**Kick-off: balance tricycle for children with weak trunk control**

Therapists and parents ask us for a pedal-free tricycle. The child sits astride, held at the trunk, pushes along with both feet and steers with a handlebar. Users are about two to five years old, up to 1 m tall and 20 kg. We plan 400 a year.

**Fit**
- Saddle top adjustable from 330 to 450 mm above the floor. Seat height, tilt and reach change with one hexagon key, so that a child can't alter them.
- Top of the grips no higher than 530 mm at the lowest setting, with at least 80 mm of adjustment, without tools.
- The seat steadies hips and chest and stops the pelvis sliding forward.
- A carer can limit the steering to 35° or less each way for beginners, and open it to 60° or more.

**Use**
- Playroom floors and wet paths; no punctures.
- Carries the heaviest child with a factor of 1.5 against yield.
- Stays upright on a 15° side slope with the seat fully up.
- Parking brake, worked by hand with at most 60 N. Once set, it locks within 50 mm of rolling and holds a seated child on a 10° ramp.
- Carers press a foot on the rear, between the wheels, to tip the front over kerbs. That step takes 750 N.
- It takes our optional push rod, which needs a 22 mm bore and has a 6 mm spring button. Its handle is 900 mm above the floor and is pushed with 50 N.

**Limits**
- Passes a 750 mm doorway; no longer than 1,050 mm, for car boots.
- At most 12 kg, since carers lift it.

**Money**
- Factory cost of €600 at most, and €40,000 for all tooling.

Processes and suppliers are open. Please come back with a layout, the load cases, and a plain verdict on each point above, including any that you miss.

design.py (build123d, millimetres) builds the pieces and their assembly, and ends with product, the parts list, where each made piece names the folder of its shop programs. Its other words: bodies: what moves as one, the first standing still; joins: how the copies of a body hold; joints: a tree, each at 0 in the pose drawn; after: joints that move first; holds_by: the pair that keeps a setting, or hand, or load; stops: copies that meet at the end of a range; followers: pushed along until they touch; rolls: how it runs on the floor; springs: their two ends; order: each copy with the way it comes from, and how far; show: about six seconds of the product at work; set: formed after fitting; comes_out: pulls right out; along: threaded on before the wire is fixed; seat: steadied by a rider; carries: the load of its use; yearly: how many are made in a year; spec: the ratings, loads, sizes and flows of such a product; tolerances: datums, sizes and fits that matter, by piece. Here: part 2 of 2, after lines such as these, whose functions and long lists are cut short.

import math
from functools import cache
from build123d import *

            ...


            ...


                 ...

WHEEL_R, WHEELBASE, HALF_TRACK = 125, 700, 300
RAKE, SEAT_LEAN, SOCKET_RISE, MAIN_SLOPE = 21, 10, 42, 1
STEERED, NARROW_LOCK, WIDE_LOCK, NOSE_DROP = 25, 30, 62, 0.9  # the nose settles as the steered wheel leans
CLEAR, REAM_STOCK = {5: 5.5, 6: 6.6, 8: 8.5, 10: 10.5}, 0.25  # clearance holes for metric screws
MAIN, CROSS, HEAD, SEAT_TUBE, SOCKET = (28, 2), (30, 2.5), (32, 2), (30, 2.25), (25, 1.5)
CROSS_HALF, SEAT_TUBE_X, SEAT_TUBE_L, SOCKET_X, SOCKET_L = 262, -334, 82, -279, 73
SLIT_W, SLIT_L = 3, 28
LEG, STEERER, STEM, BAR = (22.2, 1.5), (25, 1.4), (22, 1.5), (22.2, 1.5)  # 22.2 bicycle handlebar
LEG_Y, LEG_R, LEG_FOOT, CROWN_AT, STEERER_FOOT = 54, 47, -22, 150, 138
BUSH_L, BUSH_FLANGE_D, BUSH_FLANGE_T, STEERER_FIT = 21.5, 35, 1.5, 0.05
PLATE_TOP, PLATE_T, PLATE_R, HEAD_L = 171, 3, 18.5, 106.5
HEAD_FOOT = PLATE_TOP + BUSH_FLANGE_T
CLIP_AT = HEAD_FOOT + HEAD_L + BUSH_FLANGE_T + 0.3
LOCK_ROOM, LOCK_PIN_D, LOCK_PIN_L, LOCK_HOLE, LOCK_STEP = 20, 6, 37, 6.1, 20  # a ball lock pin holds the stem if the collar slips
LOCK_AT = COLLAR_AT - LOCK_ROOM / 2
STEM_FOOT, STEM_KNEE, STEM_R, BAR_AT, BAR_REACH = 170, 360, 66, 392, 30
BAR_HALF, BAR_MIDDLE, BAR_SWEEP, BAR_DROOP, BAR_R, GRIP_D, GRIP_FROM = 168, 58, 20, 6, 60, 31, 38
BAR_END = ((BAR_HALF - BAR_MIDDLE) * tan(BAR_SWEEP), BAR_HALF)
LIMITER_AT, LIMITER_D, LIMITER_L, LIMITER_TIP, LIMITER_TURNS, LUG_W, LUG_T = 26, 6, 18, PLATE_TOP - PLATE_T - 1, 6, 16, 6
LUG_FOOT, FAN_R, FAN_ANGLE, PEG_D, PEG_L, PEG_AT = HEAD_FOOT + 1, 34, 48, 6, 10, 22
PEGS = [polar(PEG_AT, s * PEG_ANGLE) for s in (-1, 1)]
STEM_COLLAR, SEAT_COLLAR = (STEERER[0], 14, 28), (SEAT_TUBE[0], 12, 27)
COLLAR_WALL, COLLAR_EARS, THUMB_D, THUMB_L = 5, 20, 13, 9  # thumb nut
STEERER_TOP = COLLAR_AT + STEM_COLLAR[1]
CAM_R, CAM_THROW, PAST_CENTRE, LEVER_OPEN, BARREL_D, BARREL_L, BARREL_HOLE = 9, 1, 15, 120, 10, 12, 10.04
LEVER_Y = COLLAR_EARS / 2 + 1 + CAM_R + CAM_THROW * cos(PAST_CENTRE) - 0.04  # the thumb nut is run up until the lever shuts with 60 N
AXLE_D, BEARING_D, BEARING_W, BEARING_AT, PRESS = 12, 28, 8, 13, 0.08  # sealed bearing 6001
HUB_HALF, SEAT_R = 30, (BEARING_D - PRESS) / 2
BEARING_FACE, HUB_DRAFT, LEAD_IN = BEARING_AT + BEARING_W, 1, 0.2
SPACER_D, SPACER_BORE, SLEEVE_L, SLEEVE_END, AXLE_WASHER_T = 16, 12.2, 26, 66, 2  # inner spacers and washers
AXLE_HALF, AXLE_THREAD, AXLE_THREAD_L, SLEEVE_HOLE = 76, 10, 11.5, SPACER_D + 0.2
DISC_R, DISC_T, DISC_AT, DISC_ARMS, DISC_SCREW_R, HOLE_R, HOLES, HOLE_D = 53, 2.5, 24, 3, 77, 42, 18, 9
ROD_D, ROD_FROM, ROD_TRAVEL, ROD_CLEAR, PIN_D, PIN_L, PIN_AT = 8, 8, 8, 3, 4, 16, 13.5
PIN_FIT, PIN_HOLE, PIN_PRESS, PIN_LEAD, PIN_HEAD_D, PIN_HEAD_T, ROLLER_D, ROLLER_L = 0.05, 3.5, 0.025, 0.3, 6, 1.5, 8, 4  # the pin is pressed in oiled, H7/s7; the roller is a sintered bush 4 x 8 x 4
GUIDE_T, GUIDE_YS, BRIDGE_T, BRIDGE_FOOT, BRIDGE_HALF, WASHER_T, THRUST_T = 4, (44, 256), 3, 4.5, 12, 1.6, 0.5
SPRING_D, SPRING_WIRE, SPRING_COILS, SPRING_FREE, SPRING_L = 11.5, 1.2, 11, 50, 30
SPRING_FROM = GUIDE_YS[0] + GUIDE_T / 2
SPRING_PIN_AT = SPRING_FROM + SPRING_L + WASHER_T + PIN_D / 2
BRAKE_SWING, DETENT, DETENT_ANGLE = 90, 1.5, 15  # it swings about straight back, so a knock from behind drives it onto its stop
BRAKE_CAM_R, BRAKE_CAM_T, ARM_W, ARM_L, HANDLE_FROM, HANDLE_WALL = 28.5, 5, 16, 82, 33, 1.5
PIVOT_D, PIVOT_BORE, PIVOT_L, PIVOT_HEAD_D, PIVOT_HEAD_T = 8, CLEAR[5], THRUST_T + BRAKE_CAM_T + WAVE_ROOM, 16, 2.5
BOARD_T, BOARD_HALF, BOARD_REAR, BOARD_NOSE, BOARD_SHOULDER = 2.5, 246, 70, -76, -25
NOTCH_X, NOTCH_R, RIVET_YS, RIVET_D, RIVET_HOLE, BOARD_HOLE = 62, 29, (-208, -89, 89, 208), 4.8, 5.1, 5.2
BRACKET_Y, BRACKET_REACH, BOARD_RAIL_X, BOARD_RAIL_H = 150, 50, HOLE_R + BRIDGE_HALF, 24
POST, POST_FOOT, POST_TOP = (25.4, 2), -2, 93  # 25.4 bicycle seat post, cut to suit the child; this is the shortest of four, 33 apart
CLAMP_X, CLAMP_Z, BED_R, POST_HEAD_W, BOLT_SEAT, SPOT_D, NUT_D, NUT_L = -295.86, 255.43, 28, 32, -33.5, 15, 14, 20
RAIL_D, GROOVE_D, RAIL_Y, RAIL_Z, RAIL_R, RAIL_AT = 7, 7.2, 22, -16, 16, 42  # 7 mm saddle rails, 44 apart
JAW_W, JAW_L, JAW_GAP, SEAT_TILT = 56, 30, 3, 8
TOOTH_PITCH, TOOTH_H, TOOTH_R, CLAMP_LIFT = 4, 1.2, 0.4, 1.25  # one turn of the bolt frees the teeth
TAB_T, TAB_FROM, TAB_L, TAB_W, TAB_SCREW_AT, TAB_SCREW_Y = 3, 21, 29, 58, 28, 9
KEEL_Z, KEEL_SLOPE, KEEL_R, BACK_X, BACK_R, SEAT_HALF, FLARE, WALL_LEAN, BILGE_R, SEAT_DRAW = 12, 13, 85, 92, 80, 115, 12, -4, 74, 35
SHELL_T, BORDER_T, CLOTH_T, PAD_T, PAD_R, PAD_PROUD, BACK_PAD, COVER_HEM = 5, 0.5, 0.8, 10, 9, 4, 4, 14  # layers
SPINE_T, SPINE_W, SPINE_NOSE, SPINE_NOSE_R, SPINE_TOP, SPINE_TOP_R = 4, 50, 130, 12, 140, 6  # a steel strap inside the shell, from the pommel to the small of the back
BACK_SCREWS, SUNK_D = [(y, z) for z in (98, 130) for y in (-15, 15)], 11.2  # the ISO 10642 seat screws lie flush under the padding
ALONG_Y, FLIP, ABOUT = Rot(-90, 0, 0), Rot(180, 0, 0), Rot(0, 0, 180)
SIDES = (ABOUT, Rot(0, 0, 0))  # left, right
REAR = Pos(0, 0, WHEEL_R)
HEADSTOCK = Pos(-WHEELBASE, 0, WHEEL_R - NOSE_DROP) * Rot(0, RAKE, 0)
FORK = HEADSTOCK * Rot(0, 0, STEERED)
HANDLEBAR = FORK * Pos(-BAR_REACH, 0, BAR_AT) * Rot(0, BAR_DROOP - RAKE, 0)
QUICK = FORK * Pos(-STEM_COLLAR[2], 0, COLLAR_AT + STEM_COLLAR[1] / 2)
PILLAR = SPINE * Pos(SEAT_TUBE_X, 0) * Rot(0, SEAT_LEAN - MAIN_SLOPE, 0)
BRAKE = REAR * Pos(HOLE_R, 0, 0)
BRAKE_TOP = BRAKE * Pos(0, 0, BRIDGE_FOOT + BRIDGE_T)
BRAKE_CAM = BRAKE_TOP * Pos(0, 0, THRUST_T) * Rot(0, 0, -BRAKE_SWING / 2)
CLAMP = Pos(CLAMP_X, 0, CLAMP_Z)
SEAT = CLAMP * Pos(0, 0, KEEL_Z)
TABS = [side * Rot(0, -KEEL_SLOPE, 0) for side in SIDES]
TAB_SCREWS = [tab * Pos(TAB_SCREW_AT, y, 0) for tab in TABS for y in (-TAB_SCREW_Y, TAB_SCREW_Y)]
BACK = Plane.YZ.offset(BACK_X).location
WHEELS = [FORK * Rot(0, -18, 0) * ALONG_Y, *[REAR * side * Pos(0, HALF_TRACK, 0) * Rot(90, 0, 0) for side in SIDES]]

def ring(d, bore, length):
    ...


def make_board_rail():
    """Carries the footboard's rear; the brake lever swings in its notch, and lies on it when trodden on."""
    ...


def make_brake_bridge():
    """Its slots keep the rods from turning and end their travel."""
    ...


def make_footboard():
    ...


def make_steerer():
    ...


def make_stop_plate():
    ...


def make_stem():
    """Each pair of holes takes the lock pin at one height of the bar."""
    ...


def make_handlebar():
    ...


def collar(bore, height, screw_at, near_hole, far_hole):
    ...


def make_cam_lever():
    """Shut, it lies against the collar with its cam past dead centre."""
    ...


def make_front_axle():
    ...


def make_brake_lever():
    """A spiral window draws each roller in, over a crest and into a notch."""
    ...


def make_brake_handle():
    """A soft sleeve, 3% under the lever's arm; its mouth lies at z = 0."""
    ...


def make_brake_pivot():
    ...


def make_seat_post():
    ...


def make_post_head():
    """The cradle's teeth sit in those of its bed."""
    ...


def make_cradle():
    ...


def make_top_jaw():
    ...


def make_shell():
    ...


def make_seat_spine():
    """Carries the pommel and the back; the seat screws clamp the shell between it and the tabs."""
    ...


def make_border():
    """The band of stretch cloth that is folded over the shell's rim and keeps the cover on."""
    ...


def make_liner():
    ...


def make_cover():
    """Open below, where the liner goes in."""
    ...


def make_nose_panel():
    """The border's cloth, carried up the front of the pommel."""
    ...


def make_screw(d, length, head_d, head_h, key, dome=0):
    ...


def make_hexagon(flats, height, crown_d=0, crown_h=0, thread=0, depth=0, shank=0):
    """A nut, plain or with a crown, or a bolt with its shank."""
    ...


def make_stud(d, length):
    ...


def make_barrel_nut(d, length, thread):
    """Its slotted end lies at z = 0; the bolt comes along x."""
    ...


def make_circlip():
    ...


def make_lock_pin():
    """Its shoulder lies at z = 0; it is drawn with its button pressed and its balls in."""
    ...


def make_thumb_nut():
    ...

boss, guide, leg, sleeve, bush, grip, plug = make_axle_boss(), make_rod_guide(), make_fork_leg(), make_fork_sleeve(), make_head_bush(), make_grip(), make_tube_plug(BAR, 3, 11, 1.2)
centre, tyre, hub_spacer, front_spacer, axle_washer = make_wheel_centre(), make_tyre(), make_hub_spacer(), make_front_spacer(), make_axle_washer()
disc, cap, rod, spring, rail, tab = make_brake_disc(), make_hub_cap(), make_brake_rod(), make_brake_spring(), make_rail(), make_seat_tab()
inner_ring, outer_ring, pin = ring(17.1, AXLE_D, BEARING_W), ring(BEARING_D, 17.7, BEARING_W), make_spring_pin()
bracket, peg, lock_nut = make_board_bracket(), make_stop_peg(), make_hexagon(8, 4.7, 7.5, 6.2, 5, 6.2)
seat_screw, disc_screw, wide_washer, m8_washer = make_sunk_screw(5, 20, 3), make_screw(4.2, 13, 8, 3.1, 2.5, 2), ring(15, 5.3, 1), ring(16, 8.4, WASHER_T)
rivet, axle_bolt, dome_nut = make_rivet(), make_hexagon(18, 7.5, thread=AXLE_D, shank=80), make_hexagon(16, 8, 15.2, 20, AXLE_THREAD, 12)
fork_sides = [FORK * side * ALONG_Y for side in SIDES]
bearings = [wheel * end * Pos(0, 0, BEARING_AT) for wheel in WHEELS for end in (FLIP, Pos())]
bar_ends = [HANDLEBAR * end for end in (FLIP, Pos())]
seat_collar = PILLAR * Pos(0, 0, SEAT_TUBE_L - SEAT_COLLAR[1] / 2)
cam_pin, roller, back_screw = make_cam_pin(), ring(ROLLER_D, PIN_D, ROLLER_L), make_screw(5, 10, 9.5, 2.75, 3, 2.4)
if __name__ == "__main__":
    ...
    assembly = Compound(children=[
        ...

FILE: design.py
        *[REAR * Plane.XZ.offset(s * BRACKET_Y - GUIDE_T / 2).location * bracket for s in (1, -1)],  # Board bracket
        REAR * Plane.YZ.offset(BOARD_RAIL_X).location * make_board_rail(),  # Board rail-1
        BRAKE * Pos(0, 0, BRIDGE_FOOT) * make_brake_bridge(),  # Brake bridge-1
        REAR * Pos(0, 0, CROSS[0] / 2) * make_footboard(),  # Footboard-1
        *[REAR * Pos(0, y, CROSS[0] / 2 + BOARD_T) * rivet for y in RIVET_YS],  # Board rivet

        *[HEADSTOCK * end * bush for end in (Pos(0, 0, HEAD_FOOT) * FLIP, Pos(0, 0, HEAD_FOOT + HEAD_L))],  # Head bush
        HEADSTOCK * Pos(LIMITER_AT, 0, LIMITER_TIP + LIMITER_L) * Rot(0, 0, 90) * make_hexagon(10, 4, thread=LIMITER_D, shank=LIMITER_L),  # Limiter screw-1
        HEADSTOCK * Pos(LIMITER_AT, 0, LUG_FOOT + LUG_T) * Rot(0, 0, 90) * make_hexagon(10, 5.2, thread=LIMITER_D, depth=5.2),  # Limiter nut-1
        FORK * Pos(0, 0, STEERER_FOOT) * make_steerer(),  # Steerer-1
        *[FORK * side * leg for side in SIDES],  # Fork leg
        *[side * Pos(0, 0, SLEEVE_END - SLEEVE_L) * sleeve for side in fork_sides],  # Fork sleeve
        FORK * Pos(0, 0, PLATE_TOP - PLATE_T) * make_stop_plate(),  # Stop plate-1
        *[FORK * Pos(*at, PLATE_TOP - PLATE_T) * peg for at in PEGS],  # Stop peg
        *[FORK * side * Pos(0, LEG_Y, LEG_FOOT) * FLIP * plug for side in SIDES],  # Tube plug
        FORK * Pos(0, 0, CLIP_AT) * Rot(0, 0, -90) * make_circlip(),  # Fork circlip-1
        QUICK * Pos(STEM_COLLAR[2], 0) * collar(*STEM_COLLAR, CLEAR[5], CLEAR[5]),  # Stem collar-1
        QUICK * Pos(0, -LEVER_Y) * make_cam_lever(),  # Cam lever-1
        QUICK * Pos(0, -LEVER_Y, BARREL_L / 2) * Rot(0, 0, 90) * make_barrel_nut(BARREL_D, BARREL_L, 5),  # Lever barrel-1
        QUICK * Pos(0, -4 - LEVER_Y) * ALONG_Y * FLIP * make_stud(5, 45),  # Lever stud-1
        QUICK * ABOUT * ALONG_Y * Pos(0, 0, COLLAR_EARS / 2) * wide_washer,  # Cam washer-1
        QUICK * ALONG_Y * Pos(0, 0, COLLAR_EARS / 2) * make_thumb_nut(),  # Lever nut-1
        FORK * make_stem(),  # Stem-1
        FORK * Pos(0, (STEERER[0] - STEERER_FIT) / 2, LOCK_AT) * ALONG_Y * make_lock_pin(),  # Lock pin-1
        HANDLEBAR * make_handlebar(),  # Handlebar-1
        *[end * grip for end in bar_ends],  # Grip
        *[end * Pos(BAR_END) * Rot(0, 0, -BAR_SWEEP) * ALONG_Y * plug for end in bar_ends],  # Tube plug
        *[wheel * centre for wheel in WHEELS],  # Wheel centre
        *[wheel * tyre for wheel in WHEELS],  # Tyre
        *[place * outer_ring for place in bearings],  # Outer ring
        *[place * inner_ring for place in bearings],  # Inner ring
        *[wheel * Pos(0, 0, -BEARING_AT) * hub_spacer for wheel in WHEELS],  # Hub spacer
        *[side * Pos(0, 0, BEARING_FACE) * front_spacer for side in fork_sides],  # Front spacer
        FORK * ALONG_Y * make_front_axle(),  # Front axle-1
        *[side * Pos(0, 0, SLEEVE_END) * dome_nut for side in fork_sides],  # Dome nut
        *[wheel * FLIP * Pos(0, 0, BEARING_FACE) * axle_washer for wheel in WHEELS[1:]],  # Axle washer
        *[wheel * FLIP * Pos(0, 0, BEARING_FACE + AXLE_WASHER_T) * axle_bolt for wheel in WHEELS[1:]],  # Axle bolt
        *[wheel * FLIP * Pos(0, 0, HUB_HALF) * cap for wheel in WHEELS[1:]],  # Hub cap

        *[wheel * Pos(0, 0, DISC_AT) * disc for wheel in WHEELS[1:]],  # Brake disc
        *[wheel * Pos(*polar(DISC_SCREW_R, a), DISC_AT + DISC_T) * disc_screw for wheel in WHEELS[1:] for a in range(0, 360, 360 // DISC_ARMS)],  # Disc screw
        *[BRAKE * side * rod for side in SIDES],  # Brake rod
        *[BRAKE * side * Pos(0, PIN_AT, -ROD_D / 2) * cam_pin for side in SIDES],  # Cam pin
        *[BRAKE * side * Pos(0, PIN_AT, PIN_L - ROD_D / 2 - ROLLER_L - 0.2) * roller for side in SIDES],  # Cam roller
        *[BRAKE * side * Pos(0, SPRING_PIN_AT, PIN_L / 2) * pin for side in SIDES],  # Spring pin
        *[BRAKE * side * Pos(0, SPRING_FROM) * ALONG_Y * spring for side in SIDES],  # Brake spring
        *[BRAKE * side * Pos(0, SPRING_FROM + SPRING_L) * ALONG_Y * m8_washer for side in SIDES],  # Spring washer
        BRAKE_TOP * ring(14, PIVOT_D, THRUST_T),  # Thrust washer-1
        BRAKE_CAM * make_brake_lever(),  # Brake lever-1
        BRAKE_CAM * Pos(0, 0, BRAKE_CAM_T) * ring(16, 8.4, 0.5),  # Wave washer-1

        BRAKE_CAM * Pos(HANDLE_FROM, 0, BRAKE_CAM_T / 2) * Rot(0, 90, 0) * make_brake_handle(),  # Brake handle-1
        BRAKE_TOP * make_brake_pivot(),  # Brake pivot-1
        BRAKE_TOP * Pos(0, 0, PIVOT_L + PIVOT_HEAD_T) * make_screw(5, 20, 9.5, 2.75, 3, 2.4),  # Pivot screw-1
        BRAKE * Pos(0, 0, BRIDGE_FOOT) * FLIP * lock_nut,  # Pivot nut-1
        seat_collar * collar(*SEAT_COLLAR, CLEAR[6], 6),  # Seat collar-1
        seat_collar * Pos(-SEAT_COLLAR[2], -COLLAR_EARS / 2) * Rot(90, 0, 0) * make_screw(6, 20, 10, 6, 5),  # Collar screw-1
        PILLAR * Pos(0, 0, POST_FOOT) * make_seat_post(),  # Seat post-1
        CLAMP * make_post_head(),  # Post head-1
        CLAMP * make_cradle(),  # Cradle-1
        CLAMP * make_top_jaw(),  # Top jaw-1
        CLAMP * Pos(0, -NUT_L / 2) * Rot(90, 0, 90) * make_barrel_nut(NUT_D, NUT_L, 8),  # Clamp nut-1
        CLAMP * Pos(0, 0, BOLT_SEAT) * FLIP * make_screw(8, 40, 14, 4.4, 5, 3.8),  # Clamp bolt-1
        *[CLAMP * Pos(0, y, RAIL_Z) * rail for y in (-RAIL_Y, RAIL_Y)],  # Rail
        *[SEAT * place * Pos(0, 0, -TAB_T) * tab for place in TABS],  # Seat tab
        SEAT * make_seat_spine(),  # Seat spine-1
        *[SEAT * BACK * Pos(at) * wide_washer for at in BACK_SCREWS],  # Seat washer
        *[SEAT * BACK * Pos(*at, 1) * back_screw for at in BACK_SCREWS],  # Back screw
        *[SEAT * place * Pos(0, 0, SHELL_T + SPINE_T) * seat_screw for place in TAB_SCREWS],  # Seat screw
        *[SEAT * place * Pos(0, 0, -TAB_T) * FLIP * lock_nut for place in TAB_SCREWS],  # Seat nut
        SEAT * make_shell(),  # Shell-1
        SEAT * make_liner(),  # Liner-1
        SEAT * make_cover(),  # Cover-1
        SEAT * make_border(),  # Border-1
        SEAT * make_nose_panel(),  # Nose panel-1
    ])


def point(place, *at): return list((place * Pos(*at)).position)
def way(place, *along): return list((place * Pos(*along)).position - place.position)
def copies(name, *numbers): return [f"{name}-{n}" for n in numbers]
def put(names, along, travel): return {"put": names, "from": list(along), "travel": travel}
def made(name, material, finish, **more): return {name: {"folder": name.lower().replace(" ", "_"), "material": material, "finish": finish, **more}}
def thread(male, d, pitch, start, end): return {"male": male, "d": d, "pitch": pitch, "from": start, "to": end}


STEEL, STRONG_STEEL, TURNING_STEEL, SHAFT_STEEL = "mild steel S235", "structural steel S355", "free-cutting steel 11SMnPb30", "steel C45"
ALUMINIUM, BLACK = "aluminium 6061-T6", "black paint"
X, Y, Z = Vector(1, 0, 0), Vector(0, 1, 0), Vector(0, 0, 1)
STEER_UP, FORK_RIGHT, POST_UP = Vector(way(FORK, 0, 0, 1)), Vector(way(FORK, 0, 1, 0)), Vector(way(PILLAR, 0, 0, 1))
WHEEL_NAMES = ("front wheel", "left wheel", "right wheel")
REARS = ((1, -Y, "left"), (2, Y, "right"))
SEAT_MOUTH = Vector(-sin(SEAT_DRAW), 0, cos(SEAT_DRAW))
QUICK_CLAMP = {"bought": "bicycle quick-release clamp for 25 mm tube, M5 stud with thumb nut", "material": ALUMINIUM, "finish": "aluminium"}
QUICK_STEEL = {**QUICK_CLAMP, "material": "stainless steel 304", "finish": "stainless steel"}
SEAT_POST = {"bought": "bicycle seat post 25.4, one-bolt clamp for 7 mm rails", "material": ALUMINIUM, "finish": "aluminium"}


def bearing_steps(n, out):
    """A front bearing takes its spacer first, on the press's anvil."""
    rings = [f"Outer ring-{n}", f"Inner ring-{n}"]
    if n > 2:
        return [put(rings, out, 30)]
    return [{"group": f"front bearing {n}", "steps": [{"put": rings}, put([f"Front spacer-{n}"], out, 30)]}, put([f"@front bearing {n}"], out, 30)]


def wheel_steps(n):
    axis = Vector(way(WHEELS[n - 1], 0, 0, 1))
    steps = [{"put": [f"Wheel centre-{n}"]}, put([f"Tyre-{n}"], axis, 60),  # it is foamed in place
             *bearing_steps(2 * n - 1, -axis), put([f"Hub spacer-{n}"], axis, 60), *bearing_steps(2 * n, axis)]
    if n == 1:
        return steps
    return steps + [put([f"Brake disc-{n - 1}"], axis, 30), put(copies("Disc screw", *range(3 * n - 5, 3 * n - 2)), axis, 30)]


product = {
    "name": "Walking tricycle with trunk seat",
    "yearly": 400,
    "pieces": {
        **{key: piece for name in ("Main tube", "Cross tube", "Head tube", "Limiter lug", "Seat tube", "Push rod socket", "Axle boss", "Rod guide",
                                   "Board bracket", "Board rail", "Steerer", "Fork leg", "Fork sleeve", "Stem", "Handlebar", "Brake disc")
           for key, piece in made(name, STEEL, BLACK).items()},
        **{key: piece for name in ("Stop plate", "Stop peg", "Brake bridge") for key, piece in made(name, STRONG_STEEL, BLACK).items()},
        **made("Brake lever", STRONG_STEEL, "#d8353c paint"), **made("Footboard", "aluminium 5052-H32", "#77797c paint"),
        **made("Rail", STRONG_STEEL, "zinc steel"), **made("Seat tab", STEEL, "zinc steel"), **made("Seat spine", STEEL, "zinc steel"),
        **made("Wheel centre", "PA6-GF30", "black plastic"), **made("Tyre", "foam", "black rubber"),  # microcellular polyurethane, 450 kg/m3
        **made("Hub cap", "TPE", "black plastic"),
        **made("Hub spacer", TURNING_STEEL, "zinc steel"), **made("Axle washer", TURNING_STEEL, "zinc steel"),
        **made("Front spacer", TURNING_STEEL, BLACK),
        **made("Front axle", SHAFT_STEEL, "zinc steel",
               threads=[thread(True, AXLE_THREAD, 1.5, [0, 0, s * AXLE_HALF], [0, 0, s * (AXLE_HALF - AXLE_THREAD_L)]) for s in (-1, 1)]),
        **made("Brake rod", SHAFT_STEEL, "zinc steel"), **made("Brake spring", "stainless steel 304", "stainless steel"),
        **made("Brake pivot", TURNING_STEEL, "blackened steel"), **made("Cam pin", TURNING_STEEL, "blackened steel"),
        **made("Shell", "PP", "#dd8fa8 plastic"), **made("Liner", "foam", "white foam"),  # moulded polyurethane cushion foam, 50 kg/m3
        **made("Cover", "fabric", "#e64a86 fabric"),  # the cloth pieces are cut and sewn to their shapes
        **made("Border", "fabric", "#18181a fabric"), **made("Nose panel", "fabric", "#18181a fabric"),
        "Outer ring": {"bought": "BEARING 6001"}, "Inner ring": {"bought": "BEARING 6001"},
        "Axle bolt": {"bought": "hexagon bolt ISO 4014 M12 x 80, 8.8, with locking patch", "material": "bolt steel 23MnB4", "finish": "zinc steel",
                      "threads": [thread(True, AXLE_D, 1.75, [0, 0, -80], [0, 0, -50])]},  # tightened to 30 Nm, which the boss's nose bears
        "Dome nut": {"bought": "DIN1587 M10", "finish": "blackened steel"},
        "Board rivet": {"bought": "blind rivet 4.8 x 10, dome, aluminium, grip 4 to 6", "material": "aluminium AlMg3.5", "finish": "aluminium", "set": True},
        "Seat screw": {"bought": "ISO10642 M5x20"}, "Back screw": {"bought": "ISO7380 M5x10"}, "Seat nut": {"bought": "ISO7040 M5"}, "Pivot nut": {"bought": "ISO7040 M5"},
        "Limiter screw": {"bought": "ISO4017 M6x18", "finish": "blackened steel"}, "Limiter nut": {"bought": "ISO4032 M6", "finish": "blackened steel"},
        "Pivot screw": {"bought": "ISO7380 M5x20", "finish": "blackened steel"}, "Clamp bolt": {"bought": "ISO7380 M8x40"},
        "Collar screw": {"bought": "ISO4762 M6x20", "finish": "blackened steel"}, "Disc screw": {"bought": "TAPPING 4.2x13"},
        "Spring pin": {"bought": "slotted spring pin ISO 8752 4 x 16, heavy duty, 11.24 kN", "material": "spring steel", "finish": "oiled spring steel"},
        "Cam roller": {"bought": "sintered bronze bush 4 x 8 x 4", "material": "sintered bronze SINT-A50, oil-soaked", "finish": "bronze, brass-coloured"},
        "Fork circlip": {"bought": "shaft circlip DIN 471 25 x 1.2, groove 23.9 x 1.3", "material": "spring steel", "finish": "blackened spring steel"},
        "Spring washer": {"bought": "ISO7089 M8"}, "Wave washer": {"bought": "DIN137 M8"},
        "Seat washer": {"bought": "large or penny washer ISO7093 M5, 15 x 1, zinc steel", "material": "mild steel", "finish": "zinc steel"},
        "Thrust washer": {"bought": "shim ring 8 x 14 x 0.5, steel, DIN 988", "material": "spring steel", "finish": "oiled spring steel"},
        "Stem collar": QUICK_CLAMP, "Cam lever": QUICK_CLAMP, "Cam washer": QUICK_STEEL,
        "Lever nut": {**QUICK_CLAMP, "threads": [thread(False, 5, 0.8, [0, 0, 0], [0, 0, THUMB_L])]},
        "Lever stud": {**QUICK_STEEL, "threads": [thread(True, 5, 0.8, [0, 0, 0], [0, 0, -45])]},
        "Lever barrel": {**QUICK_STEEL, "threads": [thread(False, 5, 0.8, [-BARREL_D / 2, 0, -BARREL_L / 2], [BARREL_D / 2, 0, -BARREL_L / 2])]},
        "Seat collar": {"bought": "bicycle seat clamp 30.0 for an M6 screw", "material": ALUMINIUM, "finish": "black anodised",
                        "threads": [thread(False, 6, 1, [-SEAT_COLLAR[2], SLIT_W / 2, 0], [-SEAT_COLLAR[2], COLLAR_EARS / 2, 0])]},
        "Seat post": SEAT_POST, "Post head": SEAT_POST,
        "Cradle": {**SEAT_POST, "bought": "toothed cradle, supplied with the bicycle seat post"},
        "Top jaw": {**SEAT_POST, "bought": "top jaw, supplied with the bicycle seat post"},
        "Clamp nut": {"bought": "cross dowel barrel nut M8, 14 x 20, slotted, steel", "material": STEEL, "finish": "blackened steel",
                      "threads": [thread(False, 8, 1.25, [-NUT_D / 2, 0, -NUT_L / 2], [NUT_D / 2, 0, -NUT_L / 2])]},
        "Head bush": {"bought": "flanged plain bush 25 x 28 x 21.5, flange 35, plastic", "material": "filled pa6 with solid lubricant", "finish": "black plastic"},
        "Brake handle": {"bought": "push-on grip for flat bar 16 x 5", "material": "TPE", "finish": "#d8353c plastic"},
        "Grip": {"bought": "foam handlebar grip 22.2 x 31 x 135", "material": "foam", "finish": "#222426 foam"},
        "Tube plug": {"bought": "ribbed plug for round tube 22.2 x 1-2", "material": "polyethylene", "finish": "black plastic"},
        "Lock pin": {"bought": "ball lock pin 6 x 30, self-locking, with push button", "material": "stainless steel 304", "finish": "stainless steel"},
        "Socket plug": {"bought": "tube end plug or cap, plug for tube dia. 25 x 1-2.5", "material": "polyethylene", "finish": "black plastic"},
    },
    "bodies": {
        "frame": ["Main tube-1"],
        "limiter": ["Limiter screw-1", "Limiter nut-1"],
        "fork": ["Steerer-1", "Stop plate-1", "Fork circlip-1", "Stem collar-1", "Lever barrel-1", "Lever stud-1", "Cam washer-1", "Lever nut-1", "Front axle-1", "Hub spacer-1",
                 *[c for name in ("Fork leg", "Fork sleeve", "Stop peg", "Tube plug", "Inner ring", "Front spacer", "Dome nut") for c in copies(name, 1, 2)]],
        "cam lever": ["Cam lever-1"],
        "lock pin": ["Lock pin-1"],
        "handlebar": ["Stem-1", "Handlebar-1", *copies("Grip", 1, 2), *copies("Tube plug", 3, 4)],
        "front wheel": ["Wheel centre-1", "Tyre-1", *copies("Outer ring", 1, 2)],
        **{f"{side} wheel": [f"Wheel centre-{n + 1}", f"Tyre-{n + 1}", f"Brake disc-{n}", f"Hub cap-{n}", *copies("Outer ring", 2 * n + 1, 2 * n + 2),
                             *copies("Disc screw", 3 * n - 2, 3 * n - 1, 3 * n)] for n, _, side in REARS},
        "brake lever": ["Brake lever-1", "Brake handle-1"],
        **{f"{side} rod": [f"{name}-{n}" for name in ("Brake rod", "Cam pin", "Spring pin", "Spring washer")] for n, _, side in REARS},
        **{f"{side} roller": [f"Cam roller-{n}"] for n, _, side in REARS},
        "post": ["Seat post-1", "Post head-1"], "clamp bolt": ["Clamp bolt-1"], "clamp nut": ["Clamp nut-1"],
        "cradle": ["Cradle-1", "Top jaw-1"],
        "seat": ["Shell-1", "Seat spine-1", "Liner-1", "Cover-1", "Border-1", "Nose panel-1", *copies("Rail", 1, 2), *copies("Seat tab", 1, 2),
                 *[c for name in ("Seat screw", "Seat nut", "Back screw", "Seat washer") for c in copies(name, 1, 2, 3, 4)]],
    },
    "joins": [  # TIG welds; the glue is thread locker; the stakes are the blind rivets' ends
        *[["Main tube-1", c, "weld"] for c in ("Head tube-1", "Cross tube-1", "Seat tube-1", "Push rod socket-1")],
        *[["Cross tube-1", c, "weld"] for c in copies("Axle boss", 1, 2) + copies("Rod guide", 1, 2, 3, 4) + copies("Board bracket", 1, 2)],
        *[["Board rail-1", c, "weld"] for c in copies("Rod guide", 1, 2, 3, 4)],
        *[["Brake bridge-1", c, "weld"] for c in ("Rod guide-1", "Rod guide-2", "Board rail-1")],
        *[["Steerer-1", c, "weld"] for c in ("Fork leg-1", "Fork leg-2", "Stop plate-1")],
        ["Limiter lug-1", "Head tube-1", "weld"], ["Stem-1", "Handlebar-1", "weld"],
        *[[rail, tab, "weld"] for rail in copies("Rail", 1, 2) for tab in copies("Seat tab", 1, 2)],
        *[join for n in (1, 2) for join in (
            [f"Fork sleeve-{n}", f"Fork leg-{n}", "weld"], [f"Head bush-{n}", "Head tube-1", "press"], [f"Grip-{n}", "Handlebar-1", "press"],
            [f"Tube plug-{n}", f"Fork leg-{n}", "press"], [f"Tube plug-{n + 2}", "Handlebar-1", "press"], [f"Hub cap-{n}", f"Wheel centre-{n + 1}", "snap"],
            [f"Stop peg-{n}", "Stop plate-1", "weld"], [f"Dome nut-{n}", "Front axle-1", "glue"], [f"Front spacer-{n}", f"Inner ring-{n}", "press"],
            [f"Cam pin-{n}", f"Brake rod-{n}", "press"], [f"Spring pin-{n}", f"Brake rod-{n}", "press"])],
        *[[f"Tyre-{n}", f"Wheel centre-{n}", "overmould"] for n in (1, 2, 3)],
        *[[f"Outer ring-{n}", f"Wheel centre-{(n + 1) // 2}", "press"] for n in range(1, 7)],
        *[[rivet, "Cross tube-1", "stake"] for rivet in copies("Board rivet", 1, 2, 3, 4)],
        ["Stem collar-1", "Steerer-1", "clamp"], ["Seat collar-1", "Seat tube-1", "clamp"], ["Brake handle-1", "Brake lever-1", "press"],
        ["Fork circlip-1", "Steerer-1", "snap"], ["Socket plug-1", "Push rod socket-1", "press"], ["Nose panel-1", "Cover-1", "sew"],
        ["Border-1", "Cover-1", "sew"],
    ],
    "joints": [
        {"name": "limiter", "type": "screw", "on": "frame", "moves": "limiter", "at": point(HEADSTOCK, LIMITER_AT, 0, LUG_FOOT), "axis": STEER_UP, "pitch": 1,
         "range": [0, 360 * (LUG_FOOT + LUG_T - LIMITER_TIP)], "comes_out": True, "holds_by": ["Limiter nut-1", "Limiter lug-1"]},  # backed out, its nut is run down again
        {"name": "steer", "type": "hinge", "on": "frame", "moves": "fork", "at": point(FORK, 0, 0, PLATE_TOP), "axis": STEER_UP,
         "range": [-WIDE_LOCK - STEERED, WIDE_LOCK - STEERED], "after": {"limiter": 360 * LIMITER_TURNS}, "holds_by": "hand"},
        {"name": "quick release", "type": "hinge", "on": "fork", "moves": "cam lever", "at": point(QUICK, 0, -LEVER_Y, 0), "axis": -STEER_UP,
         "range": [0, LEVER_OPEN], "holds_by": ["Cam lever-1", "Cam washer-1"]},
        {"name": "bar lock", "type": "slide", "on": "fork", "moves": "lock pin", "at": point(FORK, 0, STEERER[0] / 2, LOCK_AT), "axis": FORK_RIGHT,
         "range": [0, LOCK_PIN_L], "comes_out": True, "holds_by": ["Lock pin-1", "Steerer-1"]},
        {"name": "bar height", "type": "slide", "on": "fork", "moves": "handlebar", "at": point(FORK, 0, 0, STEERER_TOP), "axis": STEER_UP,
         "range": [-22, STEERER_TOP - STEM_FOOT], "comes_out": True, "after": {"quick release": LEVER_OPEN, "bar lock": LOCK_PIN_L},
         "holds_by": ["Cam lever-1", "Cam washer-1"]},  # the cam shuts the collar, and the slit steerer grips the stem
        *[{"name": name, "type": "hinge", "on": on, "moves": name, "at": point(place, 0, 0, 0), "axis": axis}
          for name, on, place, axis in zip(WHEEL_NAMES, ("fork", "frame", "frame"), WHEELS, (FORK_RIGHT, Y, Y))],
        {"name": "brake", "type": "hinge", "on": "frame", "moves": "brake lever", "at": point(BRAKE_TOP, 0, 0, 0), "axis": Z,
         "range": [0, BRAKE_SWING], "holds_by": ["Wave washer-1", "Brake lever-1"]},
        *[{"name": f"{side} lock", "type": "slide", "on": "frame", "moves": f"{side} rod", "at": point(BRAKE, *out * GUIDE_YS[0]), "axis": out,
           "range": [-DETENT - 0.5, ROD_TRAVEL]} for _, out, side in REARS],
        *[{"name": f"{side} roller", "type": "hinge", "on": f"{side} rod", "moves": f"{side} roller", "at": point(BRAKE_TOP, *out * PIN_AT + Z * ROLLER_L / 2), "axis": Z}
          for _, out, side in REARS],
        {"name": "seat height", "type": "slide", "on": "frame", "moves": "post", "at": point(PILLAR, 0, 0, SEAT_TUBE_L), "axis": POST_UP,
         "range": [0, SEAT_TUBE_L - POST_FOOT], "comes_out": True, "holds_by": ["Seat post-1", "Seat tube-1"]},
        {"name": "clamp lift", "type": "slide", "on": "post", "moves": "clamp nut", "at": point(CLAMP, 0, 0, 0), "axis": Z,
         "range": [0, CLAMP_LIFT], "after": {"clamp bolt": 360}, "holds_by": ["Clamp bolt-1", "Post head-1"]},
        {"name": "clamp bolt", "type": "screw", "on": "clamp nut", "moves": "clamp bolt", "at": point(CLAMP, 0, 0, 0), "axis": -Z, "pitch": CLAMP_LIFT,
         "range": [0, 360 * NUT_D / CLAMP_LIFT], "comes_out": True, "after": {"seat height": 30}},
        {"name": "seat tilt", "type": "hinge", "on": "clamp nut", "moves": "cradle", "at": point(CLAMP, 0, 0, 0), "axis": Y,
         "range": [-SEAT_TILT, SEAT_TILT], "after": {"clamp bolt": 360, "clamp lift": CLAMP_LIFT}, "holds_by": ["Cradle-1", "Post head-1"]},
        {"name": "seat reach", "type": "slide", "on": "cradle", "moves": "seat", "at": point(CLAMP, 0, 0, RAIL_Z), "axis": X,
         "range": [-15, 15], "after": {"clamp bolt": 360}, "holds_by": ["Rail-1", "Top jaw-1"]},
    ],
    "stops": [  # with the limiter screw down, the ends of its slot stop the fork at NARROW_LOCK
        {"joint": "steer", "at": s * WIDE_LOCK - STEERED, "between": [f"Stop peg-{n}", "Limiter lug-1"]} for n, s in ((1, 1), (2, -1))],
    "followers": [{"joint": f"{side} lock", "between": [f"Cam roller-{n}", "Brake lever-1"], "toward": 1} for n, _, side in REARS],

    "springs": [{"copy": f"Brake spring-{n}", "from": ["frame", point(BRAKE, *out * SPRING_FROM)],
                 "to": [f"{side} rod", point(BRAKE, *out * (SPRING_FROM + SPRING_L))]} for n, out, side in REARS],
    "rolls": {"along": -X, "wheels": [[name, f"Tyre-{n}"] for n, name in enumerate(WHEEL_NAMES, 1)]},
    # Steerer, stem, post, brake rods and bridge are greased as they go in
    "order": [  # each weldment is reamed, tapped and coated before anything else goes on it
        {"put": ["Cross tube-1"]}, *[put([f"Rod guide-{n}"], Y * (-1) ** n, 250) for n in range(1, 5)], put(["Axle boss-1"], -Y, 40), put(["Axle boss-2"], Y, 40),
        put(copies("Board bracket", 1, 2), -X, 20), put(["Board rail-1"], X, 20), put(["Brake bridge-1"], Z, 30),
        put(["Main tube-1"], -X, 30), put(["Head tube-1"], way(HEADSTOCK, -1, 0, 0), 40),
        put(["Limiter lug-1"], way(HEADSTOCK, 1, 0, 0), 15), put(["Seat tube-1"], POST_UP, 30), put(["Push rod socket-1"], Z, 30),
        put(["Head bush-1"], -STEER_UP, 30), put(["Head bush-2"], STEER_UP, 30), put(["Socket plug-1"], (cos(SOCKET_RISE), 0, sin(SOCKET_RISE)), 20),
        {"group": "limiter", "steps": [{"put": ["Limiter screw-1"]}, put(["Limiter nut-1"], -STEER_UP, 20)]},
        {"put": ["@limiter"], "path": [STEER_UP * 13, -Y * 40]},
        {"group": "fork", "steps": [
            {"put": ["Stop plate-1"]}, put(copies("Stop peg", 1, 2), STEER_UP, 20), put(["Steerer-1"], STEER_UP, 40),
            *[step for n, out in ((1, -FORK_RIGHT), (2, FORK_RIGHT)) for step in (put([f"Fork leg-{n}"], out, 30), put([f"Fork sleeve-{n}"], out, 40))],
            put(copies("Tube plug", 1, 2), -STEER_UP, 20)]},
        put(["@fork"], -STEER_UP, 160),
        put(["Fork circlip-1"], STEER_UP, 30),
        put(["Stem collar-1", "Cam lever-1", "Lever barrel-1", "Lever stud-1", "Cam washer-1", "Lever nut-1"], STEER_UP, 30),
        {"group": "handlebar", "steps": [
            {"put": ["Stem-1"]}, put(["Handlebar-1"], way(FORK, -BAR_REACH, 0, BAR_AT - STEM_KNEE), 30),
            {"put": ["Grip-1"], "along": "Handlebar-1"}, {"put": ["Grip-2"], "along": "Handlebar-1"},
            *[put([f"Tube plug-{n}"], way(HANDLEBAR, sin(BAR_SWEEP), s * cos(BAR_SWEEP), 0), 20) for n, s in ((3, -1), (4, 1))]]},

        put(["@handlebar"], STEER_UP, 160), put(["Lock pin-1"], FORK_RIGHT, 50),
        *[step for n, out, side in REARS for step in (
            put([f"Brake spring-{n}"], Z, 30), put([f"Spring washer-{n}"], Z, 30), put([f"Brake rod-{n}"], out, 270), put([f"Spring pin-{n}"], Z, 30),
            {"group": f"{side} pin", "steps": [{"put": [f"Cam pin-{n}"]}, put([f"Cam roller-{n}"], -Z, 20)]}, put([f"@{side} pin"], Z, 30))],
        put(["Thrust washer-1"], Z, 20),
        {"group": "brake lever", "steps": [{"put": ["Brake lever-1"]}, put(["Brake handle-1"], way(BRAKE_CAM, 1, 0, 0), 60)]},
        put(["@brake lever"], Z, 20), put(["Wave washer-1"], Z, 20), put(["Brake pivot-1"], Z, 20), put(["Pivot screw-1"], Z, 20), put(["Pivot nut-1"], -Z, 20),
        put(["Footboard-1"], Z, 30), put(copies("Board rivet", 1, 2, 3, 4), Z, 20),
        *[{"group": name, "steps": wheel_steps(n)} for n, name in enumerate(WHEEL_NAMES, 1)],
        put(["@front wheel"], way(FORK, -1, 0, -1), 200), put(["Front axle-1"], FORK_RIGHT, 160),
        put(["Dome nut-1"], -FORK_RIGHT, 20), put(["Dome nut-2"], FORK_RIGHT, 20),
        *[put([name], out, travel) for n, out, side in REARS
          for name, travel in ((f"@{side} wheel", 40), (f"Axle washer-{n}", 20), (f"Axle bolt-{n}", 100), (f"Hub cap-{n}", 20))],
        put(["Seat collar-1"], POST_UP, 20), put(["Collar screw-1"], -Y, 30),
        {"group": "post", "steps": [
            {"put": ["Seat post-1", "Post head-1"]}, put(["Cradle-1"], Z, 20),
            {"group": "rails", "steps": [{"put": ["Rail-1"]}, put(["Seat tab-1"], Z, 20), put(["Seat tab-2"], Z, 20), put(["Rail-2"], -Z, 20)]},
            put(["@rails"], Z, 30), put(["Top jaw-1"], Z, 50), put(["Clamp nut-1"], Z, 30), put(["Clamp bolt-1"], -Z, 50)]},
        put(["@post"], POST_UP, 130),
        {"group": "shell", "steps": [{"put": ["Shell-1"]}, {"put": ["Border-1"], "along": "Shell-1"}, put(["Seat spine-1"], SEAT_MOUTH, 200),
                                     *[put(copies(name, 1, 2, 3, 4), X, 20) for name in ("Seat washer", "Back screw")]]},
        put(["@shell"], Z, 30),
        *[put(copies("Seat screw", n, n + 1), way(tab, 0, 0, 1), 25) for n, tab in zip((1, 3), TABS)],
        *[put(copies("Seat nut", n, n + 1), way(tab, 0, 0, -1), 10) for n, tab in zip((1, 3), TABS)],
        {"group": "padding", "steps": [{"put": ["Liner-1"]}, {"put": ["Cover-1"], "along": "Liner-1"}, put(["Nose panel-1"], -X, 40)]},
        put(["@padding"], SEAT_MOUTH, 200),
    ],
    "show": [
        {"move": {"steer": -STEERED}, "seconds": 0.7}, {"move": {"roll": WHEEL_R * math.radians(10 * 360 / HOLES)}, "seconds": 2},
        {"move": {"steer": -NARROW_LOCK - STEERED + 1}, "seconds": 0.7}, {"move": {"steer": 0}, "seconds": 0.8},
        {"move": {"seat height": 32}, "seconds": 0.8}, {"move": {"brake": BRAKE_SWING}, "seconds": 1},
    ],
    "tolerances": {"Cam pin": {"features": [{"at": [(PIN_HOLE + PIN_PRESS) / 2, 0, ROD_D / 2], "size": "js7"}]}},  # 3.5 s7: only this fit keeps the pin in
    "carries": [{"on": ["Shell-1"], "newtons": 200}],
    "spec": {"size": [950, 665, None], "work": [{"drive": "brake", "by": "hand", "out": "left lock", "travel": ROD_TRAVEL}],
             "loads": [{"on": "Grip-1", "newtons": 100, "way": way(FORK, 1, 0, 0), "at": point(HANDLEBAR, BAR_END[0], -BAR_HALF, 0)}, {"joint": "brake", "newtons": 100},
                       {"on": "Shell-1", "newtons": 100, "way": Y, "at": point(SEAT, 10, 96, 215)},
                       {"on": "Seat spine-1", "newtons": 200, "way": -Z, "at": point(SEAT * TABS[0], SPINE_NOSE - 15, 0, SHELL_T + SPINE_T)},
                       {"on": "Footboard-1", "newtons": 750, "way": -Z, "at": point(REAR, 45, BRACKET_Y, CROSS[0] / 2 + BOARD_T)}]},
}
